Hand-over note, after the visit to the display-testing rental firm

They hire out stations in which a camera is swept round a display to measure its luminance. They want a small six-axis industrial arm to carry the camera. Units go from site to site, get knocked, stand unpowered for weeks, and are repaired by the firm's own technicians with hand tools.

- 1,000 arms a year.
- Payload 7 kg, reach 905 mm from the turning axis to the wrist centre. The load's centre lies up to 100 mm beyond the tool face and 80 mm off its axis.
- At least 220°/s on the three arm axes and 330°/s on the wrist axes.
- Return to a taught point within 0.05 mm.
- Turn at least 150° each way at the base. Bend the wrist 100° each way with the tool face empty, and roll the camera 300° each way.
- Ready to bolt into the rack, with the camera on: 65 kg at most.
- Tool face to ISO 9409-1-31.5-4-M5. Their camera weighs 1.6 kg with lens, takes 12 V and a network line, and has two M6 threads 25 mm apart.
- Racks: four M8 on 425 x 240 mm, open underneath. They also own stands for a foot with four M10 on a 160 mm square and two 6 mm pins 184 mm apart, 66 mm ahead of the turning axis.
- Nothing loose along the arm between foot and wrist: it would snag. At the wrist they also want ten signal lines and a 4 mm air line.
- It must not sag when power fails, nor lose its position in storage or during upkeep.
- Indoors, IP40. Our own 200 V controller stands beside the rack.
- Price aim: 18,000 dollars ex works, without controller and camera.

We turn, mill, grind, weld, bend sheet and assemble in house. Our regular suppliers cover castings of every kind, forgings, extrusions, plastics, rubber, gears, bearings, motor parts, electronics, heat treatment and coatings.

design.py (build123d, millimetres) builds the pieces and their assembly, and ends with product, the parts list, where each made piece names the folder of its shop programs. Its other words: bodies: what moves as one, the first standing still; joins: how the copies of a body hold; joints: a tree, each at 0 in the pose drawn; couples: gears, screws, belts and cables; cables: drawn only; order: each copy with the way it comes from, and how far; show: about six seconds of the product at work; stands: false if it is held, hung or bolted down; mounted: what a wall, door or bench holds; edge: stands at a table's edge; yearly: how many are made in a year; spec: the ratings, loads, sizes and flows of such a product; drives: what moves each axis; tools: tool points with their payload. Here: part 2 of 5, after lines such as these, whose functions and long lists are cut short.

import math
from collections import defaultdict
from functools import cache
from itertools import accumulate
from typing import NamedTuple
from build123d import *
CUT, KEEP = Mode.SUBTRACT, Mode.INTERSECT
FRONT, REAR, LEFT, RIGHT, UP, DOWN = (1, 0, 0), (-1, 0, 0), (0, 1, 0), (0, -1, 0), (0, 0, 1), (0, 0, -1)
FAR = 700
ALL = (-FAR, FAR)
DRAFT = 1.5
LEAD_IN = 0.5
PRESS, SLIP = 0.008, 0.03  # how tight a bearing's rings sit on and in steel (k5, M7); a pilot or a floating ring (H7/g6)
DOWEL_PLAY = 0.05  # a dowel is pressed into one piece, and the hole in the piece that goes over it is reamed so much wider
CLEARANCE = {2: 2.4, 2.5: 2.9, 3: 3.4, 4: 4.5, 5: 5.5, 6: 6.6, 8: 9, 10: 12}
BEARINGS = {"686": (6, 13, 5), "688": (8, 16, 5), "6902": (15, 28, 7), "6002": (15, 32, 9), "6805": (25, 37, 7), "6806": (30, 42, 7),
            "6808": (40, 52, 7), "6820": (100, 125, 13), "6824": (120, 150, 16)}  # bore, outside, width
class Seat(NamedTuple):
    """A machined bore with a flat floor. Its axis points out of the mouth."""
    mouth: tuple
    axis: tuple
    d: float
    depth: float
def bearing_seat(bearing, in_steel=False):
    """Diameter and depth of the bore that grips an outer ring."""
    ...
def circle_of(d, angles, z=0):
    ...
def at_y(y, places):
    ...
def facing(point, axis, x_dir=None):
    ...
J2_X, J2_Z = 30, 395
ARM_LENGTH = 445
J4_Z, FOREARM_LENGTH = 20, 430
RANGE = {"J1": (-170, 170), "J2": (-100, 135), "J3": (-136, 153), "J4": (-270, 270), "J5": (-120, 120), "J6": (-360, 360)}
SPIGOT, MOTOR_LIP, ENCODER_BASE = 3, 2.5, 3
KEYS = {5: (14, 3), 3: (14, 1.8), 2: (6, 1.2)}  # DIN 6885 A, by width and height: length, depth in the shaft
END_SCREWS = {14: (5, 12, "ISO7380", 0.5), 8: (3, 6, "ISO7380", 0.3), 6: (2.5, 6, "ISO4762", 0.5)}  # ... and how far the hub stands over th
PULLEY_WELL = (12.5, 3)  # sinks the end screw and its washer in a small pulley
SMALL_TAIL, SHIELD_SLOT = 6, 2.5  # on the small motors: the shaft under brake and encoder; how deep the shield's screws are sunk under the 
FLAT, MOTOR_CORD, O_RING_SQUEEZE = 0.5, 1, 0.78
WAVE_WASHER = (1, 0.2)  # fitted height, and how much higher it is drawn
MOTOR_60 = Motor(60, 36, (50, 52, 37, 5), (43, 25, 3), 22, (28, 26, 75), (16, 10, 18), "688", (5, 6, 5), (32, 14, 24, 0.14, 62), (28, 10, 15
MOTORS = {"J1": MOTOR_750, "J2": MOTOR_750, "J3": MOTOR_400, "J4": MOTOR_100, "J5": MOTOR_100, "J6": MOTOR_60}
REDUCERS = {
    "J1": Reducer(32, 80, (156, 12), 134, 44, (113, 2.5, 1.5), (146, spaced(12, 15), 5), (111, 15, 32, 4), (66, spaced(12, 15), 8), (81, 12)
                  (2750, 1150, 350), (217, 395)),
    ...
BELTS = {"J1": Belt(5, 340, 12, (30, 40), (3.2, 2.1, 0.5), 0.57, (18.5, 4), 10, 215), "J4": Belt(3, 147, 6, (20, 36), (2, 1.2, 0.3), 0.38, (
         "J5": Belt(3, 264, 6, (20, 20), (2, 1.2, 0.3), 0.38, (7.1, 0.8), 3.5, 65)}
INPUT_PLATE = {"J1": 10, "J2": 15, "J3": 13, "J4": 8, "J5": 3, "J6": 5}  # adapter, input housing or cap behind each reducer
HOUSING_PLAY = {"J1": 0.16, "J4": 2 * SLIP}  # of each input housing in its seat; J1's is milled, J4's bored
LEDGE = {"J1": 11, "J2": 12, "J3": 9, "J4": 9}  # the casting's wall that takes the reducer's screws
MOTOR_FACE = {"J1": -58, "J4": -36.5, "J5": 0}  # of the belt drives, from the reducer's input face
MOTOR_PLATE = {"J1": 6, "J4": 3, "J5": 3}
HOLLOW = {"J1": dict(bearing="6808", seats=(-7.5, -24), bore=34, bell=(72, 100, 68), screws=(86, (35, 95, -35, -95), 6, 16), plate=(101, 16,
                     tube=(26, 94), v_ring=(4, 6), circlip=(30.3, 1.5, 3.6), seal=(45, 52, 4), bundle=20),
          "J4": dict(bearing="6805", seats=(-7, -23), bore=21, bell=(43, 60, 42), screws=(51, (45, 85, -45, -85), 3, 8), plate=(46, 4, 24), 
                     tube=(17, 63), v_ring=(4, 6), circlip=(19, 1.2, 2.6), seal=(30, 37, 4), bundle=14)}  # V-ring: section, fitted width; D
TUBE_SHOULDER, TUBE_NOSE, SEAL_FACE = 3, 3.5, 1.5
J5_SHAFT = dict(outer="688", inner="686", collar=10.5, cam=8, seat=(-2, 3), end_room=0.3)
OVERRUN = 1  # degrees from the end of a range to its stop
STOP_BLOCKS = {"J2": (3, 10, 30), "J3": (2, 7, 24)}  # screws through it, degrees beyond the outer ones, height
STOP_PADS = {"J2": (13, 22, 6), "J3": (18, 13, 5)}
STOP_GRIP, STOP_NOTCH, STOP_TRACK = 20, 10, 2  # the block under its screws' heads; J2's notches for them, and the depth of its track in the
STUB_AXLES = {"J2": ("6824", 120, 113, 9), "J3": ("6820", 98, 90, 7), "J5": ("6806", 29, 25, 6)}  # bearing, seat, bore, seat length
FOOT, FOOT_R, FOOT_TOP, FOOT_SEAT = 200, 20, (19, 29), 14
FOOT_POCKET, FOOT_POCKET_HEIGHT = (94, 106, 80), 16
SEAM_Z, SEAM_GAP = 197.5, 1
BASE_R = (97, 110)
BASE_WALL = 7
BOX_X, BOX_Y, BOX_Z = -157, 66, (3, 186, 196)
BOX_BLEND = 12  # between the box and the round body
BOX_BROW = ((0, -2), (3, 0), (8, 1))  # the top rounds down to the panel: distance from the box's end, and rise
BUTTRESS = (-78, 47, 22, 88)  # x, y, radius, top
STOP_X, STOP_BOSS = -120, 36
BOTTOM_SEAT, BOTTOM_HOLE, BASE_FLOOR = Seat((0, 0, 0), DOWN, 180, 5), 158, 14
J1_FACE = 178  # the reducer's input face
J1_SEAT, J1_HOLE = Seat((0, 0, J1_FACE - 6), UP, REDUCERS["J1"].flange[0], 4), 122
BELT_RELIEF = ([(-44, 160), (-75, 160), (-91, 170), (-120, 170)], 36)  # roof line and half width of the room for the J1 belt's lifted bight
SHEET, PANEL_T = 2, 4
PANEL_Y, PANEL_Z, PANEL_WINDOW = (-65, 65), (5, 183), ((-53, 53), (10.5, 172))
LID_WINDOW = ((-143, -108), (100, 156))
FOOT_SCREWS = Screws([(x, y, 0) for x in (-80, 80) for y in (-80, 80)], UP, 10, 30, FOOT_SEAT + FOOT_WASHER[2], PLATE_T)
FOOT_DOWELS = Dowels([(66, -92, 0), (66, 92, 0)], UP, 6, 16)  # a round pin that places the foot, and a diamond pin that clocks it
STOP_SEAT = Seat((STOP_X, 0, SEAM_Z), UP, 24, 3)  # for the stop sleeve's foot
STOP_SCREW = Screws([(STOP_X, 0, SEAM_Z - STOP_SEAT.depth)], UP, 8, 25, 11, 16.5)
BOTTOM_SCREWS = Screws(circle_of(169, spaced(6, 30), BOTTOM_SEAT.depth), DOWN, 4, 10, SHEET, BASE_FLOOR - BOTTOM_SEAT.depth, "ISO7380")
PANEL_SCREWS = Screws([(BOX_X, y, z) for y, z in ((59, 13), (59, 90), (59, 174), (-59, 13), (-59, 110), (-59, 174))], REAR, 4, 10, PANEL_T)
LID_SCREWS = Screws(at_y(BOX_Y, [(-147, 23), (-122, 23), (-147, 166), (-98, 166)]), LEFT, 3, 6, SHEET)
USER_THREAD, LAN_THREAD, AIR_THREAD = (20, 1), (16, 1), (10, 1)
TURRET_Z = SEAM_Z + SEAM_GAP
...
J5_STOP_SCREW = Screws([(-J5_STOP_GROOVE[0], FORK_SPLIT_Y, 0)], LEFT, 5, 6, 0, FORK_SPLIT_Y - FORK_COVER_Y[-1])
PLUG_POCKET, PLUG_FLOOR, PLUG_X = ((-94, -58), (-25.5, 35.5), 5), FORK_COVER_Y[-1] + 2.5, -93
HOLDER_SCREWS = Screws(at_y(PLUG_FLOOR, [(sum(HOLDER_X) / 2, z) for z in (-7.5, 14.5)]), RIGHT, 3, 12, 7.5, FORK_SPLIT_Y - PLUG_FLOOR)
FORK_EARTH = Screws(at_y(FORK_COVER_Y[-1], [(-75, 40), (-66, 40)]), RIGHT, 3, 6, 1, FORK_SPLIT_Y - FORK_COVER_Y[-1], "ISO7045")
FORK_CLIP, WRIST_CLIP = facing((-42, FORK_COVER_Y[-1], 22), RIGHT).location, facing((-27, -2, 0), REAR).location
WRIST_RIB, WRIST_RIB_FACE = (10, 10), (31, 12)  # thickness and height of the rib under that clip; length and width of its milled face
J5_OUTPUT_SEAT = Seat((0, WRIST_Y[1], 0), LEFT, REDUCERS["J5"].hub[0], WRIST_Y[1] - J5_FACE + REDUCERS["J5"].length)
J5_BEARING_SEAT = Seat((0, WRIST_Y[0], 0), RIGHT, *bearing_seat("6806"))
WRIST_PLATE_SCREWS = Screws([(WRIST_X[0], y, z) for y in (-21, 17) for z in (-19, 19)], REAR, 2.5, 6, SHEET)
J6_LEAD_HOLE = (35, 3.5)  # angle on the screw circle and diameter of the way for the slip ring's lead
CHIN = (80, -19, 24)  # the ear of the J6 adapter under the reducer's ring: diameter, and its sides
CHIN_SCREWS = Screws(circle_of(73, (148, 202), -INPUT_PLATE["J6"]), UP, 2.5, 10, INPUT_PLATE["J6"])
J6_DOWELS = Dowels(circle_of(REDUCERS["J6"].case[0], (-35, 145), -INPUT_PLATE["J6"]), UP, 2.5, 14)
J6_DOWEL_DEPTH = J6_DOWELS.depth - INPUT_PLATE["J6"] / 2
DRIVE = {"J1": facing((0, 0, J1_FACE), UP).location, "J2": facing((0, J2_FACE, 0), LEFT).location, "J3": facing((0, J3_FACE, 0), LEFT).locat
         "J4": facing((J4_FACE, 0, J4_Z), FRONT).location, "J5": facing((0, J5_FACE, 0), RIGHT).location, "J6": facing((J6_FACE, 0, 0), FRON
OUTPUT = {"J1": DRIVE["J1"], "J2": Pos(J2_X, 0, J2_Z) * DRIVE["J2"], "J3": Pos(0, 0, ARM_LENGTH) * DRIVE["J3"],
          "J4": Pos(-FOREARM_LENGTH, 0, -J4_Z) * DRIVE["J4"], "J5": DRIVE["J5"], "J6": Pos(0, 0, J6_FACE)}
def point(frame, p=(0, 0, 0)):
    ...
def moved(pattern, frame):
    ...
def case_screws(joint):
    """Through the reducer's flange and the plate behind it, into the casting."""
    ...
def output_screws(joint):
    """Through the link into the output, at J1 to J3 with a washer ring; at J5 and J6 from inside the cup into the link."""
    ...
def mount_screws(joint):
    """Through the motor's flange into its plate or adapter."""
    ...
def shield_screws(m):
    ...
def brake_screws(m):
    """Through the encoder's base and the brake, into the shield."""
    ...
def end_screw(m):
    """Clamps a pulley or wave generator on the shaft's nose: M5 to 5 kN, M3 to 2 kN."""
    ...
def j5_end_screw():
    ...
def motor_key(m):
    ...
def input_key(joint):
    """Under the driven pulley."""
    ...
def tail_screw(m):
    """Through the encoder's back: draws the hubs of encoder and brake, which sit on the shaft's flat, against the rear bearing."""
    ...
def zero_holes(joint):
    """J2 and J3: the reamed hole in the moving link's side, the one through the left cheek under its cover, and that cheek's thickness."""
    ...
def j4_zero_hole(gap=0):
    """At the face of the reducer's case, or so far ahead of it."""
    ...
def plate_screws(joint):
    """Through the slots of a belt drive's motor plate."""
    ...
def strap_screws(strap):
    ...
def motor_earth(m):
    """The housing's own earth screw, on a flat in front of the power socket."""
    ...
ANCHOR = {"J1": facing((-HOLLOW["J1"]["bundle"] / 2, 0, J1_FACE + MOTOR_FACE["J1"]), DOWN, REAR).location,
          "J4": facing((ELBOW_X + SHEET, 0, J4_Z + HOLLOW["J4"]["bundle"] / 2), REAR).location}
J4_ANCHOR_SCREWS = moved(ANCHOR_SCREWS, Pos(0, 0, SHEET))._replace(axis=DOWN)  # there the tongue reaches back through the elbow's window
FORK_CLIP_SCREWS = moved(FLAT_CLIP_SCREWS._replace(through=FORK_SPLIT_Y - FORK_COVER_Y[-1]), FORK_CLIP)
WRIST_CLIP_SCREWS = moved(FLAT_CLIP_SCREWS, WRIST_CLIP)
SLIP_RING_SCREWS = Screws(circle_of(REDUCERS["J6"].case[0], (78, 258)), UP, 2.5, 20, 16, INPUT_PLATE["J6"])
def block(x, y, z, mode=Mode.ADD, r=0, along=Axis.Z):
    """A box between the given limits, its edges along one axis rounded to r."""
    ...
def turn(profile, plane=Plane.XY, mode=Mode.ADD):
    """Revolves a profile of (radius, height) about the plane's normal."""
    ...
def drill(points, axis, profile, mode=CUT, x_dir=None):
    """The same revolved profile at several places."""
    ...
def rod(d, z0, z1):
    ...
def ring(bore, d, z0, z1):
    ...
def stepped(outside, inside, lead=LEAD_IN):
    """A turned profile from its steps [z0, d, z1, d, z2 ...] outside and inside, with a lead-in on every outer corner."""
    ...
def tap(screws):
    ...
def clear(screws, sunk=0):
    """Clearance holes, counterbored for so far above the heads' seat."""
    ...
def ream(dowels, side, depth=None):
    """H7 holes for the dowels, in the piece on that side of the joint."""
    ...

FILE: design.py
def bore(seat, stock=0, mode=CUT, over=0):
    """A seat with its lead-in; with stock, as it is cored."""
    r = seat.d / 2
    profile = rod(seat.d - 2 * stock, stock - seat.depth, stock + over) if stock else [(0, -seat.depth), (r, -seat.depth), (r, -LEAD_IN), (r + LEAD_IN + 0.1, 0.1), (0, 0.1)]
    turn(profile, facing(seat.mouth, seat.axis), mode)


def across(places, d, y0, y1, mode=Mode.ADD):
    """Round bosses or holes along y, at places (x, z)."""
    drill(at_y(0, places), LEFT, rod(d, *sorted((y0, y1))), mode, (0.6, 0, 0.8))


def pocket(corners, r, y0, y1, mode=Mode.ADD):
    """A prism along y on a rounded outline of (x, z)."""
    with BuildSketch(Plane.XZ.offset(-y0), mode=Mode.PRIVATE) as outline:
        Polygon(*corners, align=None)
        fillet(outline.vertices(), r)
    extrude(outline.sketch, y1 - y0, dir=LEFT, mode=mode)


def sector(r0, r1, a0, a1, z0, z1, frame=Pos(), mode=Mode.ADD):
    """A piece of a ring about the frame's z, between two angles."""
    with BuildSketch(Plane.XZ, mode=Mode.PRIVATE) as section:
        Polygon(*ring(2 * r0, 2 * r1, z0, z1), align=None)
    add(frame * Rot(0, 0, a0) * Solid.revolve(section.sketch.face(), a1 - a0, Axis.Z), mode=mode)


def pad(threads, width, depth, mode=Mode.ADD):
    """The round-ended pad under a pair of accessory threads."""
    a, b = (Vector(p) for p in threads.points)
    with BuildSketch(facing((a + b) / 2, threads.axis, b - a), mode=Mode.PRIVATE) as outline:
        SlotCenterToCenter((b - a).length, width)
    extrude(outline.sketch, -depth, mode=mode)


def cover_seat(edge, y, stock):
    """Cuts a cheek back to the level of its cover, within the cover's round edge."""
    x, z, r = edge
    turn([(0, stock), (r - stock, stock), (r - stock / 2, 30), (0, 30)], facing((x, y, z), LEFT if y > 0 else RIGHT), CUT)


def places_of(*patterns):
    return [(p[0], p[2]) for pattern in patterns for p in pattern.points]


# ================================================================ sculpted skins
def bow(a, heading_a, b, heading_b):
    """Control points of the arc-like curve that leaves a and reaches b at these headings."""
    ta, tb = (Vector(1, 0).rotate(Axis.Z, h) for h in (heading_a, heading_b))
    a, b = Vector(*a), Vector(*b)
    corner = a + ta * ((b - a).cross(tb).Z / ta.cross(tb).Z)
    half = math.cos(math.radians(heading_b - heading_a) / 2)
    handle = 4 / 3 * half / (1 + half)
    return [a, a + (corner - a) * handle, b + (corner - b) * handle, b]


def section_of(row):
    """A crowned section with blended corners, drafted both ways from the parting at y = 0."""
    def lean(fall, run):
        return 2 * math.degrees(math.atan2(fall, run))
    _, back, b1, b2, f2, f1, front, *widths, shift, _ = row
    curves = []
    for side in (1, -1):
        v1, v2, v3 = (v + side * shift for v in widths)
        crown = lean(v3 - v2, (f2 - b2) / 2)
        knots = [((front, 0), 90 + DRAFT), ((f1, v1), 90 + lean(front - f1, v1) - DRAFT), ((f2, v2), 180 - crown),
                 ((b2, v2), 180 + crown), ((b1, v1), 270 - lean(b1 - back, v1) + DRAFT), ((back, 0), 270 - DRAFT)]
        curves += [Edge.make_bezier(*[(p.X, side * p.Y) for p in bow(*a, *b)]) for a, b in zip(knots, knots[1:])]
    return Wire(curves)


def eased(rows, count=32):
    """Rows at even steps, on curves that pass through the given ones and never overshoot them."""
    rates = [[(v - u) / (b[0] - a[0]) for u, v in zip(a, b)] for a, b in zip(rows, rows[1:])]
    slopes = [rates[0], *([2 * p * q / (p + q) if p * q > 0 else 0 for p, q in zip(a, b)] for a, b in zip(rates, rates[1:])), rates[-1]]
    even = []
    for i in range(count + 1):
        s = rows[0][0] + (rows[-1][0] - rows[0][0]) * i / count
        k = max(j for j in range(len(rates)) if rows[j][0] <= s + 1e-9)
        h = rows[k + 1][0] - rows[k][0]
        t = (s - rows[k][0]) / h
        even.append([(1 + 2 * t) * (1 - t) ** 2 * a + t * (1 - t) ** 2 * h * p + t * t * (3 - 2 * t) * b + t * t * (t - 1) * h * q
                     for a, b, p, q in zip(rows[k], rows[k + 1], slopes[k], slopes[k + 1])])
    return even


def inset(s, back, b1, b2, f2, f1, front, v1, v2, v3, shift, tilt, wall):
    """A row a wall further in; its corners stay rounded."""
    least, slip = 1.6 * wall, 0.3 * wall
    return (s, back + wall, b1 + wall, max(b2 + slip, b1 + least), min(f2 - slip, f1 - least), f1 - wall, front - wall,
            min(v1 - slip, v2 - least), v2 - wall, v3 - wall, shift, tilt)


@cache
def skin(rows, wall=0, head=None):
    """The solid through a link's rows, or the room a wall inside it. head: the row that is swung half round to close that end."""
    frame = Pos(J2_X, 0, 0) if rows[0] == TURRET_ROWS[0] else Pos() if rows[0] == ARM_ROWS[0] else Rot(0, 90, 0)
    even = eased([inset(*(*row, 0, 0)[:12], wall) for row in rows])
    places = [frame * Pos(0, 0, row[0]) * Rot(0, row[11], 0) for row in even]
    body = Solid.make_loft([place * section_of(row) for place, row in zip(places, even)])
    if head is None:
        return body
    half = Face(section_of(even[head])).split(Plane.YZ)
    return body.fuse(places[head] * Solid.revolve(half, 180, Axis((0, 0, 0), RIGHT if head else LEFT)), glue=True, tol=1e-4)


@cache
def fork_gap(gap, wall=0):
    """The room between a fork's cheeks: a U swept along its floor line."""
    line, bend, (y0, y1), corner = gap
    (x0, z0), (x1, z1) = line[:2]
    with BuildPart() as part:
        with BuildLine(Plane.XZ) as floor:
            FilletPolyline(*line, radius=bend)
        with BuildSketch(Plane((x0, 0, z0), x_dir=LEFT, z_dir=(x1 - x0, 0, z1 - z0))) as u:
            with Locations(((y0 + y1) / 2, -wall)):
                Rectangle(y1 - y0 + 2 * wall, 260 + 2 * wall, align=(Align.CENTER, Align.MIN))
            fillet(u.vertices().group_by(Axis.Y)[0], corner + wall)
        sweep(path=floor.line)
    return part.part


@cache
def forked_arm():
    """The upper arm's skin with the gap between its cheeks, blended all round where the two meet."""
    whole, room = skin(ARM_ROWS, head=-1), fork_gap(ARM_GAP)
    with BuildPart() as part:
        add(whole)
        add(room, mode=CUT)
        fillet(edges().filter_by(lambda e: all(s.shell().distance_to(e @ 0.5) < 0.01 for s in (room, whole))), GAP_BLEND)
    return part.part


@cache
def turret_blend(y, count=40):
    """What the blend takes off the inner edge of a turret's cheek; it runs out above the saddle."""
    rim = section(skin(TURRET_ROWS, head=-1), Plane.XZ.offset(-y)).split(Plane.XY.offset(SADDLE_Z + TURRET_GAP[3]))
    edge, r = Wire(rim.edges().sort_by(Axis.Z)[1:]), GAP_BLEND
    with BuildPart() as part:
        for k in range(count + 1):
            at, out = edge @ (k / count), (edge % (k / count)).cross(Vector(LEFT))
            out *= math.copysign(1, out.dot(at - Vector(J2_X, y, J2_Z)))
            run_out = r / 2 * (2 * k / count - 1) ** 16
            with BuildSketch(Plane(at + out * run_out, x_dir=out, z_dir=out.cross(Vector(0, y, 0)))):
                with BuildLine():
                    arc = RadiusArc((-r, -0.1), (-0.2, r), -1.05 * r)
                    Polyline(arc @ 1, (r, r), (r, -1), (-r, -1), arc @ 0)
                make_face()
        loft()
    return part.part


def stop_block_arc(joint):
    """Inner and outer radius and end angles of the stop block on a reducer's flange."""
    r, (count, beyond, _) = REDUCERS[joint], STOP_BLOCKS[joint]
    return r.body_d / 2 + 0.5, r.flange[0] / 2 - 0.5, r.case[1][0] - beyond, r.case[1][count - 1] + beyond


def stop_lug(joint, pocket_d, wall_y):
    """Leaves the lug in a left cheek that the stop block's pads meet flat, just past each end of the range"""
    r0, _, a0, a1 = stop_block_arc(joint)
    low, high = (limit - 90 * (joint == "J3") for limit in RANGE[joint])
    ends = (a1 + high + OVERRUN, a0 + low - OVERRUN + 360)
    with BuildPart(mode=Mode.PRIVATE) as lug:
        sector(r0 + 1, pocket_d / 2 + 2, *ends, wall_y - 1 - point(OUTPUT[joint])[1], REDUCERS[joint].length + STOP_TRACK)
        with Locations(*(Rot(0, 0, angle) for angle in ends)):
            Box(pocket_d, 2 * STOP_PADS[joint][2], FAR, align=(Align.MIN, Align.CENTER, Align.CENTER), mode=CUT)
    add(OUTPUT[joint] * lug.part, mode=CUT)


def stub_seats(joint):
    """The spot face and the bore that take a stub axle in its cheek"""
    bearing, seat, _, length = STUB_AXLES[joint]
    x, y, z = {"J2": (J2_X, TURRET_GAP[2][0], J2_Z), "J3": (0, ARM_GAP[2][0], ARM_LENGTH), "J5": (0, FORK_SPLIT_Y, 0)}[joint]
    return Seat((x, y, z), LEFT, inner_ring_d(bearing) + 2, 1), Seat((x, y - 1, z), LEFT, seat, length + 1)


def inner_ring_d(bearing):
    d, outside, _ = BEARINGS[bearing]
    return round(d + 0.3 * (outside - d))


def outer_ring_bore(bearing):
    d, outside, _ = BEARINGS[bearing]
    return round(outside - 0.3 * (outside - d))


def strap_bridge(strap, floor):
    """Leaves a rib with two posts in a cheek's pocket, on which a strap clamps the harness"""
    x, y, z = strap
    block((x - STRAP_PITCH / 2, x + STRAP_PITCH / 2), (y + STRAP_GAP, floor + 3), (z - STRAP_RIB / 2, z + STRAP_RIB / 2), CUT)
    across(places_of(strap_screws(strap)), 11, y - 10, floor + 3, CUT)


# ================================================================ castings: the outside, the room that the cores leave, then the machining
def box_blend(side):
    """The fillet up the corner between the base's box and its round body; it runs out under the box's top."""
    for z, r in ((FOOT_TOP[0], BOX_BLEND), (BOX_Z[1] - BOX_BLEND, BOX_BLEND), (BOX_Z[1], BOX_BLEND / 4)):
        body = BASE_R[0] + (BASE_R[1] - BASE_R[0]) * (z - BASE_FLOOR) / (SEAM_Z - BASE_FLOOR) - 0.1
        wall = BOX_Y - 0.1
        centre = Vector(-math.sqrt((body + r) ** 2 - (wall + r) ** 2), side * (wall + r))
        a, b = Vector(centre.X, side * wall), centre * (body / (body + r))
        with BuildSketch(Plane.XY.offset(z), mode=Mode.PRIVATE) as section:
            with BuildLine():
                RadiusArc(a, b, -side * r)
                Polyline(b, (b.X, side * (wall - BASE_WALL)), a)
            make_face()
        yield section.sketch.face()


@cache
def base_outside():
    half, slope = FOOT / 2, math.tan(math.radians(DRAFT))
    with BuildPart() as part:
        with BuildSketch() as foot:
            edge = half - 2
            Polygon((half + 0.5, 0), (edge, half), (-edge, half), (-half - 0.5, 0), (-edge, -half), (edge, -half), align=None)
            fillet(foot.vertices().filter_by(lambda v: abs(v.Y) > 1), FOOT_R)
        extrude(amount=FOOT_TOP[1] + 2)
        turn([(0, 0), (1.4 * half, 0), (1.4 * half, FOOT_TOP[0]), (BASE_R[0] - 3, FOOT_TOP[1] + 1), (0, FOOT_TOP[1] + 1)], mode=KEEP)
        turn([(0, BASE_FLOOR), (BASE_R[0], BASE_FLOOR), (BASE_R[1], SEAM_Z), (0, SEAM_Z)], Plane.XY.rotated((0, 0, 180)))
        for x, top in (*((BOX_X + run, BOX_Z[1] + rise) for run, rise in BOX_BROW), (-60, BOX_Z[2] - 1)):
            with BuildSketch(Plane.YZ.offset(x)):
                low, ridge = BOX_Z[0], BOX_Y * slope
                Polygon((0, low - ridge), (BOX_Y, low), (BOX_Y, top), (0, top + ridge), (-BOX_Y, top), (-BOX_Y, low), align=None)
                fillet(vertices().filter_by(lambda v: abs(v.X) > 1 and v.Y > BASE_FLOOR), 5)
        loft(ruled=True)
        for side in (1, -1):
            loft(list(box_blend(side)), ruled=True)
        x, y, r, top = BUTTRESS
        turn([(0, FOOT_TOP[0]), (r, FOOT_TOP[0]), (r, top - 3), (0, top)], facing((x, y, 0), UP))
        turn([(0, BOX_Z[1]), (STOP_BOSS / 2 + 3, BOX_Z[1]), (STOP_BOSS / 2 - 2, SEAM_Z), (0, SEAM_Z)], facing((STOP_X, 0, 0), UP))
    return part.part


def belt_relief(ledge, wall=0):
    """The ledge rises over the J1 motor, so that the belt can be held clear of the pulley that passes under it."""
    roof, half = BELT_RELIEF
    pocket([(roof[0][0], ledge - 10), *((x, z + wall) for x, z in roof), (roof[-1][0], ledge - 10)], 4, -half - wall, half + wall)


def base_room(stock=0):
    ledge = J1_FACE - INPUT_PLATE["J1"] - LEDGE["J1"]
    low, high = (r - BASE_WALL for r in BASE_R)
    rim = J1_SEAT.d / 2 + BASE_WALL
    with BuildPart() as hood:
        belt_relief(ledge, BASE_WALL)
        turn(ring(2 * rim - BASE_WALL, 2 * BASE_R[1] - BASE_WALL, ledge + 1, SEAM_Z), mode=KEEP)
    with BuildPart() as part:
        block((BOX_X + 12, -50), (BASE_WALL - BOX_Y, BOX_Y - BASE_WALL), (BOX_Z[0] + 6.5, BOX_Z[1] - 8), r=6, along=Axis.X)
        turn(rod(2 * BASE_R[1] - 3, ledge, SEAM_Z), mode=CUT)
        turn([(0, -5), (BOTTOM_HOLE / 2, -5), (BOTTOM_HOLE / 2, BASE_FLOOR), (low, BASE_FLOOR), (high - 3, ledge), (J1_HOLE / 2, ledge), (J1_HOLE / 2, J1_SEAT.mouth[2]),
              (rim, J1_SEAT.mouth[2]), (rim + 4, ledge + 8), (high - 3, ledge + 8), (high, SEAM_Z + 5), (0, SEAM_Z + 5)])
        add(hood.part, mode=CUT)
        belt_relief(ledge)
        block((BOX_X - 5, -BASE_R[1] - 2), *PANEL_WINDOW, r=6, along=Axis.X)
        block(LID_WINDOW[0], (BOX_Y - 12, BOX_Y + 5), LID_WINDOW[1], r=5, along=Axis.Y)
        if stock:
            bore(BOTTOM_SEAT, stock, Mode.ADD, 3)
            bore(J1_SEAT, stock, Mode.ADD)
    return part.part


def make_base():
    x, y, d = FOOT_POCKET
    with BuildPart() as part:
        add(base_outside())
        add(base_room(), mode=CUT)
        for seat in (BOTTOM_SEAT, J1_SEAT, STOP_SEAT):
            bore(seat)
        drill([(a, b, FOOT_SEAT) for a in (-x, x) for b in (-y, y)], UP, rod(d, 0, FOOT_POCKET_HEIGHT))
        clear(FOOT_SCREWS._replace(grip=FOOT_SEAT))
        ream(FOOT_DOWELS, 1, FOOT_SEAT + 1)
        for screws in (moved(case_screws("J1"), DRIVE["J1"]), STOP_SCREW, BOTTOM_SCREWS, PANEL_SCREWS, LID_SCREWS):
            tap(screws)
    return part.part


@cache
def turret_outside(stock=0):
    tip, under, top, root_top, half, root_half = TURRET_LUG
    with BuildPart() as part:
        for x, high, wide in ((BASE_R[1] - 10, root_top + 4, root_half + 2), (tip, top, half)):
            with BuildSketch(Plane.YZ.offset(x)):
                Polygon((0, under - 0.5), (wide, under), (wide, high - 2), (0, high), (-wide, high - 2), (-wide, under), align=None)
        loft(ruled=True)
        fillet(edges().group_by(Axis.X)[-1].filter_by(Axis.Z), 4)
        add(skin(TURRET_ROWS, head=-1))
        for threads in TURRET_THREADS:
            pad(threads, TURRET_PAD[2], 10)
        cover_seat(CAP_EDGE, CAP_Y, stock)
    return part.part


def turret_island(grow=0, mode=CUT):
    """The block behind the right accessory pad, which stays with the turret; grown, the arch in the cheek that slides over it."""
    z, length, width, _ = TURRET_PAD
    block((-length / 2 - 1 - grow, length / 2 + 1 + grow), (-FAR / 2, 0), (TURRET_Z, z + width / 2 + 1 + grow), mode, width / 2 + grow, Axis.Y)


def turret_room(stock=0):
    ceiling, floor, hub = TURRET_FLOOR
    web = J2_OUTPUT_SEAT.mouth[1]
    with BuildPart() as notch:
        block(ALL, (-FAR / 3, TURRET_SPLIT_Y - stock), (TURRET_SPLIT_Z + stock, FAR))
        block(ISLAND_RELIEF[0], (-FAR / 3, TURRET_SPLIT_Y + 1), (TURRET_SPLIT_Z, ISLAND_RELIEF[1]))
        turret_island()
    with BuildPart() as part:
        add(skin(TURRET_ROWS[:-1], TURRET_WALL))
        block(ALL, (TURRET_SPLIT_Y + 15, FAR), (floor, FAR), KEEP)
        add(fork_gap(TURRET_GAP, TURRET_WALL + SHEET), mode=CUT)
        across([CAP_EDGE[:2]], 2 * (CAP_EDGE[2] + TURRET_WALL), web, FAR / 3, CUT)
        block((-22, 22), (TURRET_PAD[3][0], FAR / 3), (TURRET_Z, TURRET_PAD[0] + 10), CUT)
        turn(rod(SADDLE_HOLE + 1, ceiling, hub + stock), mode=CUT)
        across([(J2_X, J2_Z)], J2_POCKET, 0, web)
        turn(ring(REDUCERS["J2"].body_d - 3, J2_POCKET, -1, STOP_TRACK), facing((J2_X, web, J2_Z), LEFT, (0.6, 0, 0.8)))
        stop_lug("J2", J2_POCKET, TURRET_GAP[2][1])
        turn([(0, SEAM_Z - 5), (TURRET_SKIRT / 2, SEAM_Z - 5), (TURRET_SKIRT / 2 - 1, ceiling - 5), (TURRET_SKIRT / 2 - 6, ceiling), (TURRET_HOLE / 2, ceiling),
              (TURRET_HOLE / 2, hub + 3), (SADDLE_HOLE / 2, hub + 3), (SADDLE_HOLE / 2, SADDLE_Z + 5), (0, SADDLE_Z + 5)])
        block(TURRET_WINDOW[0], (TURRET_SPLIT_Y - 5, 0), TURRET_WINDOW[1], r=8, along=Axis.Y)
        add(fork_gap(TURRET_GAP))
        add(turret_blend(TURRET_GAP[2][1]))
        add(notch.part)
    return part.part

def make_turret():
    _, zero, cheek = zero_holes("J2")
    with BuildPart() as part:
        add(turret_outside())
        add(turret_room(), mode=CUT)
        for seat in (J1_OUTPUT_SEAT, J2_OUTPUT_SEAT, SADDLE_SEAT):
            bore(seat)
        for joint in ("J1", "J2"):
            clear(moved(output_screws(joint), OUTPUT[joint]))
        for screws in (SADDLE_SCREWS, TURRET_CHEEK_SCREWS, CAP_SCREWS, *TURRET_THREADS):
            tap(screws)
        ream(TURRET_DOWELS, -1)
        ream(zero, -1, cheek + 1)
    return part.part


def turret_cheek_outside(stock=0):
    with BuildPart() as part:
        add(skin(TURRET_ROWS, head=-1))
        block(ALL, (SHOULDER_COVER_Y - stock, TURRET_SPLIT_Y + stock), (TURRET_SPLIT_Z + COVER_GAP - stock, FAR), KEEP)
    return part.part


def turret_cheek_room(stock=0):
    _, seat = stub_seats("J2")
    floor, out = seat.mouth[1] - seat.depth + 1, SHOULDER_COVER_Y - 5
    with BuildPart() as part:
        pocket(TURRET_CHEEK_POCKET, 8, out, floor + 2)
        across([(J2_X, J2_Z)], seat.d + 4, out, floor)
        strap_bridge(TURRET_STRAP, floor)
        across(places_of(TURRET_EARTH), 11, out, floor + 3, CUT)
        block(TURRET_WINDOW[0], (out + 12, TURRET_SPLIT_Y + 5), (TURRET_Z, TURRET_WINDOW[1][1]), r=8, along=Axis.Y)
        turret_island(1, Mode.ADD)
        across([(J2_X, J2_Z)], seat.d - 2 * stock - 0.5, out, TURRET_SPLIT_Y)
        add(fork_gap(TURRET_GAP))
        add(turret_blend(TURRET_GAP[2][0]))
    return part.part


def make_turret_cheek():
    with BuildPart() as part:
        add(turret_cheek_outside())
        add(turret_cheek_room(), mode=CUT)
        for seat in stub_seats("J2"):
            bore(seat)
        clear(TURRET_CHEEK_SCREWS, 30)
        ream(TURRET_DOWELS.wider(DOWEL_PLAY), 1)
        for screws in (SHOULDER_COVER_SCREWS, strap_screws(TURRET_STRAP), TURRET_EARTH):
            tap(screws)
    return part.part


@cache
def upper_arm_outside(stock=0):
    with BuildPart() as part:
        add(forked_arm())
        turn([(0, -DRUM_Y - stock), (DRUM_R[0], -DRUM_Y - stock), (DRUM_R[1], 0), (DRUM_R[0], DRUM_Y + stock), (0, DRUM_Y + stock)], facing((0, 0, 0), LEFT, UP))
        block((ACCESS_X, ACCESS_X + 9), ACCESS_Y, ACCESS_Z, r=6, along=Axis.X)
        pad(ARM_THREADS, ARM_PAD[3], 8)
        cover_seat(ELBOW_COVER_EDGE, ELBOW_COVER_Y, stock)
    return part.part


@cache
def arm_hollow():
    """The room inside the upper arm and both its cheeks"""
    floor = ARM_GAP[2][1] + ARM_WALL
    with BuildPart() as part:
        add(skin(ARM_ROWS[:8], ARM_WALL))
        block(ALL, ALL, (14, 285), KEEP)
        add(fork_gap(ARM_GAP, ARM_WALL), mode=CUT)
        block(ALL, (-FAR, ARM_SPLIT_Y + 11), (ARM_SPLIT_Z - ARM_WALL, ARM_SPLIT_Z + 19), CUT)
        for (x, z), above in zip(places_of(*ARM_CHEEK_SCREWS), (7, 7, 40, 40)):
            block((x - math.copysign(9, x), math.copysign(FAR, x)), (-FAR, ARM_SPLIT_Y + 18), (z - 10, z + above), CUT, 8, Axis.Y)
        pad(ARM_THREADS, ARM_PAD[3] - 6, 17, CUT)
        for side in (1, -1):
            across([ELBOW_COVER_EDGE[:2]], 2 * (ELBOW_COVER_EDGE[2] + ARM_WALL), side * (ELBOW_COVER_Y - ARM_WALL), side * FAR, CUT)
            pocket(ARM_POCKET, 9, side * (floor + 1), side * (ELBOW_COVER_Y + 5))
        across([(0, ARM_LENGTH)], J3_POCKET + 2 * ARM_WALL, 0, FAR, CUT)
        strap_bridge(ARM_STRAP, -floor)
    return part.part


def upper_arm_room(stock=0):
    ledge = J2_FACE - INPUT_PLATE["J2"] - LEDGE["J2"]
    shoulder = J2_BEARING_SEAT.depth - DRUM_Y + ARM_WALL
    web = J3_OUTPUT_SEAT.mouth[1]
    with BuildPart() as part:
        add(arm_hollow())
        across([(0, 0)], 2 * DRUM_R[0] - 3, ledge, FAR, CUT)
        across([(0, 0)], 2 * DRUM_R[0] - 1, -FAR, shoulder, CUT)
        across([(0, 0)], 2 * (DRUM_R[0] - ARM_WALL), shoulder, ledge)
        across([(0, 0)], J2_HOLE, 0, DRUM_Y + 5)
        across([(0, 0)], outer_ring_bore("6824"), -DRUM_Y - 5, 0)
        block((ACCESS_X - 5, ACCESS_X + 14), *ACCESS_WINDOW, r=8, along=Axis.X)
        across([(0, ARM_LENGTH)], J3_POCKET, 0, web)
        stop_lug("J3", J3_POCKET, ARM_GAP[2][1])
        block(ALL, (-FAR / 3, ARM_SPLIT_Y - stock), (ARM_SPLIT_Z + stock, FAR))
        if stock:
            bore(J2_SEAT, stock, Mode.ADD, 3)
            bore(J2_BEARING_SEAT, stock, Mode.ADD, 3)
    return part.part


def make_upper_arm():
    _, zero, cheek = zero_holes("J3")
    with BuildPart() as part:
        add(upper_arm_outside())
        add(upper_arm_room(), mode=CUT)
        for seat in (J2_SEAT, J2_BEARING_SEAT, J3_OUTPUT_SEAT):
            bore(seat)
        clear(moved(output_screws("J3"), OUTPUT["J3"]))
        for screws in (moved(case_screws("J2"), DRIVE["J2"]), *ARM_CHEEK_SCREWS, ELBOW_COVER_SCREWS[1], ACCESS_SCREWS, ARM_THREADS):
            tap(screws)
        ream(ARM_DOWELS, -1)
        ream(zero_holes("J2")[0], -1)
        ream(zero, -1, cheek + 1)
    return part.part


def arm_cheek_outside(stock=0):
    with BuildPart() as part:
        add(forked_arm())
        block(ALL, (-FAR, ARM_SPLIT_Y + stock), (ARM_SPLIT_Z + COVER_GAP - stock, FAR), KEEP)
        cover_seat(ELBOW_COVER_EDGE, -ELBOW_COVER_Y, stock)
    return part.part


def arm_cheek_room(stock=0):
    _, seat = stub_seats("J3")
    with BuildPart() as part:
        add(arm_hollow())
        across([(0, ARM_LENGTH)], seat.d + 12, -ELBOW_COVER_Y - 5, seat.mouth[1] - seat.depth + 1)
        across([(0, ARM_LENGTH)], seat.d - 2 * stock - 0.5, -ELBOW_COVER_Y, 0)
    return part.part


def arm_dowel_slot():
    """The outline of the cheek's slot, on its floor."""
    with BuildSketch(Plane.XZ.offset(ARM_DOWELS.depth - ARM_SPLIT_Y), mode=Mode.PRIVATE) as outline:
        with Locations(*places_of(ARM_DOWELS)):
            SlotOverall(ARM_DOWEL_SLOT, ARM_DOWELS.d + SLIP, rotation=90)
    return outline.sketch


def make_arm_cheek():
    with BuildPart() as part:
        add(arm_cheek_outside())
        add(arm_cheek_room(), mode=CUT)
        for seat in stub_seats("J3"):
            bore(seat)
        for screws in ARM_CHEEK_SCREWS:
            clear(screws, 25)
        extrude(arm_dowel_slot(), ARM_DOWELS.depth, dir=LEFT, mode=CUT)
        tap(ELBOW_COVER_SCREWS[-1])
        tap(strap_screws(ARM_STRAP))
    return part.part


@cache
def elbow_housing_outside():
    with BuildPart() as part:
        add(skin(ELBOW_ROWS, head=0))
        pad(ELBOW_THREADS, TOP_PAD, 8)
    return part.part


def elbow_housing_room(stock=0):
    ledge = J3_FACE - INPUT_PLATE["J3"] - LEDGE["J3"]
    shoulder = J3_BEARING_SEAT.depth - ELBOW_Y + FOREARM_WALL
    with BuildPart() as part:
        add(skin(ELBOW_ROWS, FOREARM_WALL + 1, 0))
        block((-FAR, ELBOW_X - JOINT_FLANGE), ALL, ALL, KEEP)
        across([(0, 0)], J3_BEARING_SEAT.d + 18, ledge, FAR, CUT)
        across([(0, 0)], J3_BEARING_SEAT.d + 18, -FAR, shoulder, CUT)
        pad(ELBOW_THREADS, TOP_PAD - 2, 17, CUT)
        across([(0, 0)], J3_HOLE, 0, ELBOW_Y + 5)
        across([(0, 0)], outer_ring_bore("6820"), -ELBOW_Y - 5, 0)
        block((ELBOW_X - 20, ELBOW_X + 5), *ELBOW_WINDOW, r=6, along=Axis.X)
        if stock:
            bore(J3_SEAT, stock, Mode.ADD, 3)
            bore(J3_BEARING_SEAT, stock, Mode.ADD, 3)
    return part.part


def make_elbow_housing():
    with BuildPart() as part:
        add(elbow_housing_outside())
        add(elbow_housing_room(), mode=CUT)
        block(ALL, (-ELBOW_Y, ELBOW_Y), ALL, KEEP)
        bore(J3_SEAT)
        bore(J3_BEARING_SEAT)
        for screws in (moved(case_screws("J3"), DRIVE["J3"]), FOREARM_SCREWS, ELBOW_THREADS, moved(J4_ANCHOR_SCREWS, ANCHOR["J4"])):
            tap(screws)
        ream(FOREARM_DOWELS, -1)
        ream(zero_holes("J3")[0], -1)
    return part.part


@cache
def forearm_outside():
    with BuildPart() as part:
        add(skin(FOREARM_ROWS))
        pad(FOREARM_THREADS, TOP_PAD, 8)
    return part.part


def forearm_room(stock=0):
    ledge, (length, r) = J4_FACE - INPUT_PLATE["J4"] - LEDGE["J4"], JOINT_BOSS
    with BuildPart() as part:
        add(skin(FOREARM_ROWS, FOREARM_WALL))
        block((ELBOW_X + JOINT_FLANGE - 2, ledge), ALL, (BELLY_Z + FOREARM_WALL + 0.5, FAR), KEEP)
        for _, y, z in FOREARM_SCREWS.points:
            out, up = math.copysign(1, y), math.copysign(1, z)
            block((ELBOW_X, ELBOW_X + length), (y - out * r, out * FAR), (z - up * r, up * FAR), CUT, r, Axis.X)
        pad(FOREARM_THREADS, TOP_PAD - 2, 16, CUT)
        block((ELBOW_X - 5, ELBOW_X + 20), *JOINT_WINDOW, r=6, along=Axis.X)
        turn(rod(J4_HOLE, ledge - 5, J4_SEAM + 5), facing((0, 0, J4_Z), FRONT))
        block(*BELLY_WINDOW, (BELLY_Z - 5, 0), r=8)
        block(ALL, ALL, (-FAR, BELLY_Z - stock))
        if stock:
            bore(J4_SEAT, stock, Mode.ADD, 3)
    return part.part


def make_forearm():
    with BuildPart() as part:
        add(forearm_outside())
        add(forearm_room(), mode=CUT)
        bore(J4_SEAT)
        clear(FOREARM_SCREWS)
        drill(FOREARM_SCREWS.points, FRONT, rod(DRIVER_HOLE, JOINT_SEAT, J4_SEAM - ELBOW_X))
        for screws in (moved(case_screws("J4"), DRIVE["J4"]), BELLY_SCREWS, FOREARM_THREADS):
            tap(screws)
        ream(FOREARM_DOWELS.wider(DOWEL_PLAY), 1)
    return part.part


def scallops(mode):
    d, start = SCALLOP
    for angle in RANGE["J5"]:
        turn(rod(d, start, 2.2 * start), Plane(Rot(0, 90 + angle, 0)), mode)


@cache
def wrist_fork_outside(stock=0):
    with BuildPart() as part:
        add(skin(FORK_ROWS, head=-1))
        block(*FORK_PAD[:2], (FORK_PAD[2] - 6, FORK_PAD[2]), r=4)
        block(ALL, (FORK_SPLIT_Y - stock, FORK_COVER_Y[1] + stock), ALL, KEEP)
    return part.part


def wrist_fork_room(stock=0):
    with BuildPart() as part:
        block(*FORK_ROOM, r=10, along=Axis.Y)
        block(FORK_WINDOW[0], (FORK_SPLIT_Y - 5, 0), FORK_WINDOW[1], r=8, along=Axis.Y)
        block(*AIR_WINDOW, (FORK_ROOM[2][1] - 5, FORK_PAD[2] + 6), r=5)
        block(J5_MOTOR_HOLE[0], (0, FORK_COVER_Y[1] + 5), J5_MOTOR_HOLE[1], r=4, along=Axis.Y)
        for (x0, x1), (z0, z1) in J5_POCKETS:
            block((x0 + stock / 2, x1 - stock / 2), (J5_FACE + stock, FORK_COVER_Y[1] + 5), (z0 + stock / 2, z1 - stock / 2), r=6, along=Axis.Y)
        turn(rod(FORK_HOLE, FORK_X - 5, J5_MOTOR_X), facing((0, 0, 0), FRONT))
        turn(rod(FORK_ACCESS, J5_MOTOR_X, -60), facing((0, 0, 0), FRONT))
        across([(0, 0)], J5_BORE.d - 2 * stock - 0.5, 0, FORK_COVER_Y[1] + 5)
        add(fork_gap(FORK_GAP))
        scallops(Mode.ADD)
        if stock:
            bore(J5_SEAT, stock, Mode.ADD, 3)
    return part.part


def make_wrist_fork():
    with BuildPart() as part:
        add(wrist_fork_outside())
        add(wrist_fork_room(), mode=CUT)
        bore(J4_OUTPUT_SEAT)
        bore(J5_SEAT)
        bore(J5_BORE)
        clear(moved(output_screws("J4"), OUTPUT["J4"]))
        turn(rod(*FORK_BACK_FACE), facing((0, 0, 0), FRONT), CUT)
        for at, d in ((HAND_SOCKET, HAND_HOLE), (AIR_OUTLET, AIR_THREAD[0])):
            drill([(*at, FORK_PAD[2])], UP, rod(d, -14, 0))
        for screws in (moved(case_screws("J5"), DRIVE["J5"]), moved(plate_screws("J5"), DRIVE["J5"]), FORK_CHEEK_SCREWS, FORK_COVER_SCREWS[1],
                       AIR_PLATE_SCREWS, HAND_SCREWS, FORK_THREADS):
            tap(screws)
        ream(FORK_DOWELS, -1)
        ream(moved(j4_zero_hole(SEAM_GAP), OUTPUT["J4"]), 1, FORK_ROOM[0][0] - FORK_X + 1)
    return part.part


def fork_cheek_outside(stock=0):
    with BuildPart() as part:
        add(skin(FORK_ROWS, head=-1))
        block(ALL, (FORK_COVER_Y[-1] - stock, FORK_SPLIT_Y + stock), ALL, KEEP)
    return part.part


def fork_cheek_room(stock=0):
    with BuildPart() as part:
        block(FORK_CHEEK_WINDOW[0], (FORK_COVER_Y[-1] - 5, FORK_SPLIT_Y + 5), FORK_CHEEK_WINDOW[1], r=8, along=Axis.Y)
        across([(0, 0)], stub_seats("J5")[1].d - 2 * stock - 0.5, FORK_COVER_Y[-1] - 5, FORK_SPLIT_Y + 5)
        scallops(Mode.ADD)
    return part.part


def make_fork_cheek():
    with BuildPart() as part:
        add(fork_cheek_outside())
        add(fork_cheek_room(), mode=CUT)
        for seat in stub_seats("J5"):
            bore(seat)
        block(PLUG_POCKET[0], (FORK_COVER_Y[-1], PLUG_FLOOR), PLUG_POCKET[1], CUT, PLUG_POCKET[2], Axis.Y)
        clear(FORK_CHEEK_SCREWS, 6)
        ream(FORK_DOWELS.wider(DOWEL_PLAY), 1, 8)
        for screws in (FORK_COVER_SCREWS[-1], FORK_CLIP_SCREWS, HOLDER_SCREWS, FORK_EARTH, J5_STOP_SCREW):
            tap(screws)
    return part.part


def wrist_mouth(stock=0):
    """The outline of the opening that takes the J6 motor's flange, on the wall's inner side."""
    d, flats = (size - 2 * stock for size in WRIST_MOUTH)
    with BuildSketch(Plane.YZ.offset(WRIST_X[1] - 11), mode=Mode.PRIVATE) as outline:
        Circle(d / 2)
        Rectangle(flats, FAR, mode=KEEP)
        fillet(outline.vertices(), 6)
    return outline.sketch


def stop_groove():
    """The outline of J5's stop groove, on its floor."""
    r, width, depth = J5_STOP_GROOVE
    low, high = RANGE["J5"]
    with BuildSketch(Plane.XZ.offset(-WRIST_Y[0] - depth), mode=Mode.PRIVATE) as outline:
        SlotArc(Edge.make_circle(r, start_angle=180 + low, end_angle=180 + high), width)
    return outline.sketch


def wrist_body_room(stock=0):
    (rear, front), (thick, high), rib = WRIST_X, WRIST_RIB, point(WRIST_CLIP)[0]
    with BuildPart() as part:
        add(skin(WRIST_ROWS, WRIST_WALL))
        block((rear + 7, front - 9), (WRIST_Y[0] + 9, WRIST_Y[1] - 5), ALL, KEEP)
        for side in (1, -1):
            block((-15.5, 15.5), (J5_FACE - REDUCERS["J5"].length - output_screws("J5").through, FAR), (side * 10.5, side * FAR), CUT, 3, Axis.Y)
        block((rib - 2.5, rib + thick), ALL, (-high / 2, high / 2), CUT, 2, Axis.Y)
        turn(rod(MOTOR_60.body_d + 3, -16.5, 17), facing((0, 0, 0), FRONT))
        extrude(wrist_mouth(stock), 16, dir=FRONT)
        block((rear - 5, rear + 12), *WRIST_WINDOW, r=6, along=Axis.X)
        across([(0, 0)], outer_ring_bore("6806") - 1, WRIST_Y[0] - 5, 0)
        if stock:
            bore(J5_BEARING_SEAT, stock, Mode.ADD, 3)
    return part.part


def lead_hole(frame=Pos()):
    return [point(frame, p) for p in circle_of(REDUCERS["J6"].case[0], J6_LEAD_HOLE[:1])]


def make_wrist_body():
    with BuildPart() as part:
        add(skin(WRIST_ROWS))
        add(wrist_body_room(), mode=CUT)
        block(ALL, WRIST_Y, ALL, KEEP)
        bore(J5_OUTPUT_SEAT)
        bore(J5_BEARING_SEAT)
        extrude(stop_groove(), J5_STOP_GROOVE[2], dir=RIGHT, mode=CUT)
        with BuildSketch(Plane(WRIST_CLIP)):
            SlotOverall(*WRIST_RIB_FACE, rotation=90)
        extrude(amount=3, mode=CUT)
        for screws in (moved(output_screws("J5"), OUTPUT["J5"]), moved(case_screws("J6"), DRIVE["J6"]), moved(CHIN_SCREWS, DRIVE["J6"]),
                       WRIST_PLATE_SCREWS, WRIST_CLIP_SCREWS):
            tap(screws)
        ream(moved(J6_DOWELS, DRIVE["J6"]), -1, J6_DOWEL_DEPTH)
        drill(lead_hole(DRIVE["J6"]), FRONT, rod(J6_LEAD_HOLE[1], -20, 0))
    return part.part


# ================================================================ moulded covers, cut from the skins
COVERS = {"Shoulder cap": (TURRET_ROWS, CAP_SCREWS), "Shoulder cover": (TURRET_ROWS, SHOULDER_COVER_SCREWS),
          "Left elbow cover": (ARM_ROWS, ELBOW_COVER_SCREWS[1]), "Right elbow cover": (ARM_ROWS, ELBOW_COVER_SCREWS[-1]),
          "Forearm cover": (FOREARM_ROWS, BELLY_SCREWS),
          "Left fork cover": (FORK_ROWS, FORK_COVER_SCREWS[1]), "Right fork cover": (FORK_ROWS, FORK_COVER_SCREWS[-1])}


def cover_field(name, wall):
    """The part of the skin that a cover takes: all beyond its seat, within its drafted end walls."""
    screws = COVERS[name][1]
    rise = 40
    with BuildPart() as part:
        for height, edge in ((0, wall + COVER_GAP), (rise, wall + COVER_GAP + rise * math.tan(math.radians(DRAFT)))):
            level = Vector(screws.points[0]) + Vector(screws.axis) * height
            with BuildSketch(Plane.XY.offset(level.Z) if name == "Forearm cover" else Plane.XZ.offset(-level.Y)):
                if name == "Forearm cover":
                    with Locations((sum(BELLY_X) / 2, 0)):
                        Rectangle(BELLY_X[1] - BELLY_X[0] - 2 * edge, FAR)
                elif name == "Shoulder cover":
                    z, length, width, _ = TURRET_PAD
                    low, half, top = TURRET_SPLIT_Z + edge, length / 2 + 1.5 + edge, z + width / 2 + 1.5 + edge
                    Polygon((-200, low), (-half, low), (-half, top), (half, top), (half, low), (200, low), (200, FAR), (-200, FAR), align=None)
                    fillet(vertices().filter_by(lambda v: abs(v.Y - top) < 0.01), width / 2 + edge)
                elif "fork" in name:
                    with Locations((FORK_X + edge, 0)):
                        Rectangle(FAR, FAR, align=(Align.MIN, Align.CENTER))
                else:
                    x, z, r = CAP_EDGE if name == "Shoulder cap" else ELBOW_COVER_EDGE
                    with Locations((x, z)):
                        Circle(r - edge)
        loft(ruled=True)
    return part.part


def cover_well(screws, wall=0):
    """The drafted well that a cover's screw sits in, or the boss round it."""
    r, hole = screws.counterbore / 2 + wall, CLEARANCE[screws.size] / 2
    floor = [(0, -1), (r, -1)] if wall else [(0, -1), (hole, -1), (hole + 0.1, screws.grip), (r, screws.grip)]
    return [*floor, (r + 0.7, 40), (0, 40)]


@cache
def cover_outside(name):
    rows, screws = COVERS[name]
    with BuildPart() as part:
        add(skin(rows) if rows == FOREARM_ROWS else skin(rows, head=-1))
        add(cover_field(name, 0), mode=KEEP)
        drill(screws.points, screws.axis, cover_well(screws))
    return part.part


@cache
def cover_room(name):
    rows, screws = COVERS[name]
    with BuildPart() as part:
        add(skin(rows, screws.grip, None if rows == FOREARM_ROWS else -1))
        add(cover_field(name, screws.grip), mode=KEEP)
        drill(screws.points, screws.axis, cover_well(screws, 0.7 * screws.grip))
    return part.part


def moulded_cover(name):
    with BuildPart() as part:
        add(cover_outside(name))
        add(cover_room(name), mode=CUT)
    return part.part


def make_shoulder_cap():
    return moulded_cover("Shoulder cap")


def make_shoulder_cover():
    return moulded_cover("Shoulder cover")


def make_left_elbow_cover():
    return moulded_cover("Left elbow cover")


def make_right_elbow_cover():
    return moulded_cover("Right elbow cover")


def make_forearm_cover():
    return moulded_cover("Forearm cover")


def make_left_fork_cover():
    return moulded_cover("Left fork cover")


def make_right_fork_cover():
    return moulded_cover("Right fork cover")

# ================================================================ turned pieces of the drives
def motor_housing_profile(m):
    return stepped([m.housing_end, m.body_d, -m.flange[3], m.flange[0], 0, m.pilot_d - SLIP * (1 + m.large), m.pilot_height],
                   [m.housing_end, m.stator[0], -m.wall - 2, m.stator[0] - 4, -m.wall, bearing_seat(m.bearing)[0], m.front, *seal_seat(m)], 0.3)


def seal_seat(m):
    """The steps of the bore in a motor's nose; one that stands in a reducer's grease carries a shaft seal there."""
    seat = [m.front + SEAL_FACE, m.seal[1]] if m.seal else []
    return [outer_ring_bore(m.bearing), m.front + 0.5, inner_ring_d(m.bearing) + 2, *seat, m.pilot_height]


def retainer_groove(m):
    """For the circlip that holds the front bearing against the wave generator's thrust."""
    d, thick, _ = m.circlip
    return d, m.front - m.wall - thick - 0.1, m.front - m.wall


def socket_notch(m):
    """Width and floor of the notch that lets the stator's socket out and keys the stator."""
    return m.socket[2] + 1, m.socket[1] + 4


def make_motor_housing(m):
    _, long, wide, _ = m.flange
    width, floor = socket_notch(m)
    with BuildPart() as part:
        turn(motor_housing_profile(m))
        if m.circlip:
            turn(rod(*retainer_groove(m)), mode=CUT)
        block((-long / 2, long / 2), (-wide / 2, wide / 2), ALL, KEEP)
        block((0, FAR), (-width / 2, width / 2), (-FAR, floor), CUT)
        block((m.body_d / 2 - FLAT, FAR), (-width, width), (-FAR, motor_earth(m).points[0][2] + 4), CUT)
        clear(mount_screws(next(joint for joint in MOTORS if MOTORS[joint] == m)))
        tap(shield_screws(m))
        tap(motor_earth(m))
    return part.part


def end_shield_profile(m):
    """The rear bearing slides in its seat, on a wave washer; the bore behind it centres the brake."""
    top, spigot = m.housing_end + SPIGOT, round(0.999 * m.stator[0] - 0.01, 2)  # f7
    return stepped([m.shield_end, m.body_d, m.housing_end, spigot, top],
                   [m.shield_end, outer_ring_bore(m.bearing), rear_journal(m)[0] - WAVE_WASHER[0], BEARINGS[m.bearing][1] + SLIP, top], 0.3)


def make_end_shield(m):
    screws = shield_screws(m)
    with BuildPart() as part:
        turn(end_shield_profile(m))
        clear(screws)
        if not m.large:
            with BuildSketch(Plane.XY.offset(m.shield_end)):
                with PolarLocations(m.body_d / 2, len(screws.points), 45):
                    SlotCenterToCenter((m.body_d - m.stator[0]) / 2, screws.counterbore)
            extrude(amount=SHIELD_SLOT, mode=CUT)
        tap(brake_screws(m))
    return part.part


def rear_journal(m):
    top = m.housing_end + SPIGOT + LEAD_IN
    return top - m.wall, top


def motor_journals(m):
    """The ground diameters with their limits; the rear one ends inside its bearing, which the brake's hub bears on."""
    journal, (low, high) = BEARINGS[m.bearing][0] + PRESS, rear_journal(m)
    return [(journal, low + 0.3, high), (journal, m.front - m.wall, m.nose[0])]


def motor_shaft_profile(m, stock=0):
    ((journal, low, high), (_, front, shoulder)), (_, d, length) = motor_journals(m), m.nose
    journal += 2 * stock
    return stepped([tail_screw(m).points[0][2], m.tail_d - SLIP, low, journal, high, m.rotor[1] - SLIP, front, journal, shoulder, d - SLIP, shoulder + length], None, 0.3)


def flat(d, z0, z1, mode=CUT, play=0):
    """The flat on a shaft, or what fills it in a hub."""
    half = 1.2 * math.sqrt(d * FLAT)
    block((d / 2 - FLAT + play, d / 2 + FLAT), (-half, half), (z0, z1), mode)


def key_slot(key):
    """The outline of a shaft's keyway, on its floor."""
    length, more = KEYS[key.width][0], 1.5 * key.width * key.run_out
    with BuildSketch(key.floor, mode=Mode.PRIVATE) as outline:
        with Locations((more / 2, 0)):
            SlotOverall(length + abs(more), key.width)
    return outline.sketch


def make_motor_shaft(m):
    (shoulder, d, _), key = m.nose, motor_key(m)
    with BuildPart() as part:
        turn(motor_shaft_profile(m))
        flat(m.tail_d, m.end, m.shield_end)
        if m == MOTOR_60:
            flat(d, shoulder + 1, FAR)
        else:
            extrude(key_slot(key), key.width, dir=FRONT, mode=CUT)
        tap(end_screw(m))
        tap(tail_screw(m))
    return part.part


def reducer_recess(joint):
    """Steps of the recess for a reducer's pilot; all but J6's have the O-ring's groove at the mouth."""
    d, height, cord = REDUCERS[joint].pilot
    groove = [] if joint == "J6" else [-round(O_RING_SQUEEZE * cord, 2), d + 2.8 * cord]
    return [-height - 0.5, d, *groove, 0]


def adapter_profile(joint):
    """The large motors' pilots have an O-ring too; J6's motor is bedded in flange sealant."""
    back, m = -INPUT_PLATE[joint], MOTORS[joint]
    groove = [m.pilot_d + 2.8 * MOTOR_CORD, back + O_RING_SQUEEZE * MOTOR_CORD] if m.large else []
    outside = CHIN[0] + 0.8 if joint == "J6" else REDUCERS[joint].flange[0] - 2 * SLIP
    return stepped([back, outside, 0], [back, *groove, m.pilot_d, *reducer_recess(joint)], 0.3)


def chin_outline():
    """The J6 adapter's edge, on its back face."""
    d, y0, y1 = CHIN
    with BuildSketch(Plane.XY.offset(-INPUT_PLATE["J6"]), mode=Mode.PRIVATE) as outline:
        Circle(d / 2)
        with Locations((-d / 2, (y0 + y1) / 2)):
            Rectangle(d, y1 - y0, mode=KEEP)
        Circle(REDUCERS["J6"].flange[0] / 2)
        fillet(outline.vertices().filter_by(lambda v: v.X < 0), 4.5)
    return outline.sketch


def through_flange(joint, z0, z1, play=0):
    """The holes of a reducer's outer screw circle, in the flange or in the plate behind it."""
    screws = case_screws(joint)
    drill([(x, y, 0) for x, y, _ in screws.points], UP, rod(CLEARANCE[screws.size], z0, z1))
    if joint == "J6":
        drill(lead_hole(), UP, rod(J6_LEAD_HOLE[1], z0, z1))
        drill([(x, y, 0) for x, y, _ in J6_DOWELS.points], UP, rod(J6_DOWELS.d + play, z0, z1))


def motor_place(joint):
    """A motor's mounting face, seen from its reducer."""
    if joint not in BELTS:
        return Pos(0, 0, -INPUT_PLATE[joint]) * Rot(0, 0, -90 * (joint == "J3"))
    return Pos(-BELTS[joint].centres, 0, MOTOR_FACE[joint]) * {"J1": Rot(0, 0, 180), "J4": Rot(0, 0, 90), "J5": Rot(180, 0, 0) * Rot(0, 0, 90)}[joint]


def make_adapter(joint):
    with BuildPart() as part:
        turn(adapter_profile(joint))
        through_flange(joint, -INPUT_PLATE[joint], 0, DOWEL_PLAY)
        tap(moved(mount_screws(joint), motor_place(joint)))
        if joint == "J6":
            extrude(chin_outline(), INPUT_PLATE[joint], dir=UP, mode=KEEP)
            clear(CHIN_SCREWS)
            tap(SLIP_RING_SCREWS)
    return part.part


def input_housing_profile(joint):
    h = HOLLOW[joint]
    (outside, width), (top, bottom), end = bearing_seat(h["bearing"]), h["seats"], MOTOR_FACE[joint] + MOTOR_PLATE[joint]
    return stepped([end, h["bell"][1], -INPUT_PLATE[joint], REDUCERS[joint].flange[0] - HOUSING_PLAY[joint], 0],
                   [end, h["bell"][0], bottom, outside, bottom + width, outer_ring_bore(h["bearing"]), top - width, outside, *reducer_recess(joint)], 0.3)


def belt_window(joint):
    """Width and floor of the window in an input housing's bell."""
    return HOLLOW[joint]["bell"][2], HOLLOW[joint]["seats"][1] - 0.5


def make_input_housing(joint):
    width, floor = belt_window(joint)
    with BuildPart() as part:
        turn(input_housing_profile(joint))
        block((-FAR, 0), (-width / 2, width / 2), (-FAR, floor), CUT)
        through_flange(joint, -INPUT_PLATE[joint], 0)
        tap(plate_screws(joint))
    return part.part


def bearing_cap_profile():
    """Closes the J5 reducer, bedded in flange sealant; the two contact seals of its bearing close the shaft's way."""
    (low, high), back, outside = J5_SHAFT["seat"], -INPUT_PLATE["J5"], bearing_seat(J5_SHAFT["outer"], True)[0]
    return stepped([back, REDUCERS["J5"].flange[0] - 2 * SLIP, 0, outside + 5, high], [back, outer_ring_bore(J5_SHAFT["outer"]), low, outside, high], 0.3)


def make_bearing_cap():
    with BuildPart() as part:
        turn(bearing_cap_profile())
        through_flange("J5", -INPUT_PLATE["J5"], 0)
    return part.part


def driven_place(joint):
    """The driven pulley: its teeth lie level with the motor pulley's, and its rim guides the belt's other edge."""
    rise = BELTS[joint].lift + sum(BELTS[joint].pulley)
    return Pos(0, 0, -rise) if joint == "J5" else Pos(0, 0, MOTOR_FACE[joint] + rise) * Rot(180, 0, 0)


def input_d(joint):
    return BEARINGS[J5_SHAFT["outer"] if joint == "J5" else HOLLOW[joint]["bearing"]][0]


def input_end(joint):
    """The input shaft's end under the pulley; J5's lies back, so that its end screw clamps the hub."""
    if joint == "J5":
        return point(driven_place(joint))[2] + PULLEY_WELL[1] + END_SCREWS[input_d(joint)][3]
    return point(driven_place(joint), (0, 0, BELTS[joint].pulley[0]))[2]


def input_flat(joint):
    """Diameter and limits of the flat under the wave generator."""
    r = REDUCERS[joint]
    return (J5_SHAFT["cam"], J5_SHAFT["seat"][1] + 2, r.length - r.hub[1]) if joint == "J5" else (input_d(joint), 2, r.gear[1])


def input_shaft_seats(joint):
    """The ground diameters, each with its limits: for the pulley, the bearings, the seal and the wave generator."""
    d, end, (cam, _, top) = input_d(joint), input_end(joint), input_flat(joint)
    cam = round(1.001 * cam + PRESS, 3)
    if joint == "J5":
        (low, high), (tip, _, width) = J5_SHAFT["seat"], BEARINGS[J5_SHAFT["inner"]]
        return [(d - SLIP, end, low), (d + PRESS, low, high), (cam, high + 1, top), (tip + PRESS, top, top + width)]
    high, low = HOLLOW[joint]["seats"]
    return [(d - SLIP, end, low), (d + PRESS, low, high), (HOLLOW[joint]["seal"][0], high, 0.5), (cam, 0.5, top)]


def input_shaft_profile(joint, stock=0):
    seats = input_shaft_seats(joint)
    steps = [seats[0][1], *(v for d, _, top in seats for v in (d + 2 * stock, top))]
    if joint == "J5":
        steps[5:5] = [J5_SHAFT["collar"], seats[2][1]]
    return stepped(steps, [steps[0], HOLLOW[joint]["bore"], steps[-1]] if joint in HOLLOW else None, 0.3)


def make_input_shaft(joint):
    key = input_key(joint)
    with BuildPart() as part:
        turn(input_shaft_profile(joint))
        flat(*input_flat(joint))
        extrude(key_slot(key), key.width, dir=FRONT, mode=CUT)
        if joint == "J5":
            tap(j5_end_screw())
    return part.part


def pulley_key(joint, which):
    """which: 0 for the motor's pulley, 1 for the driven one."""
    return input_key(joint) if which else motor_key(MOTORS[joint])
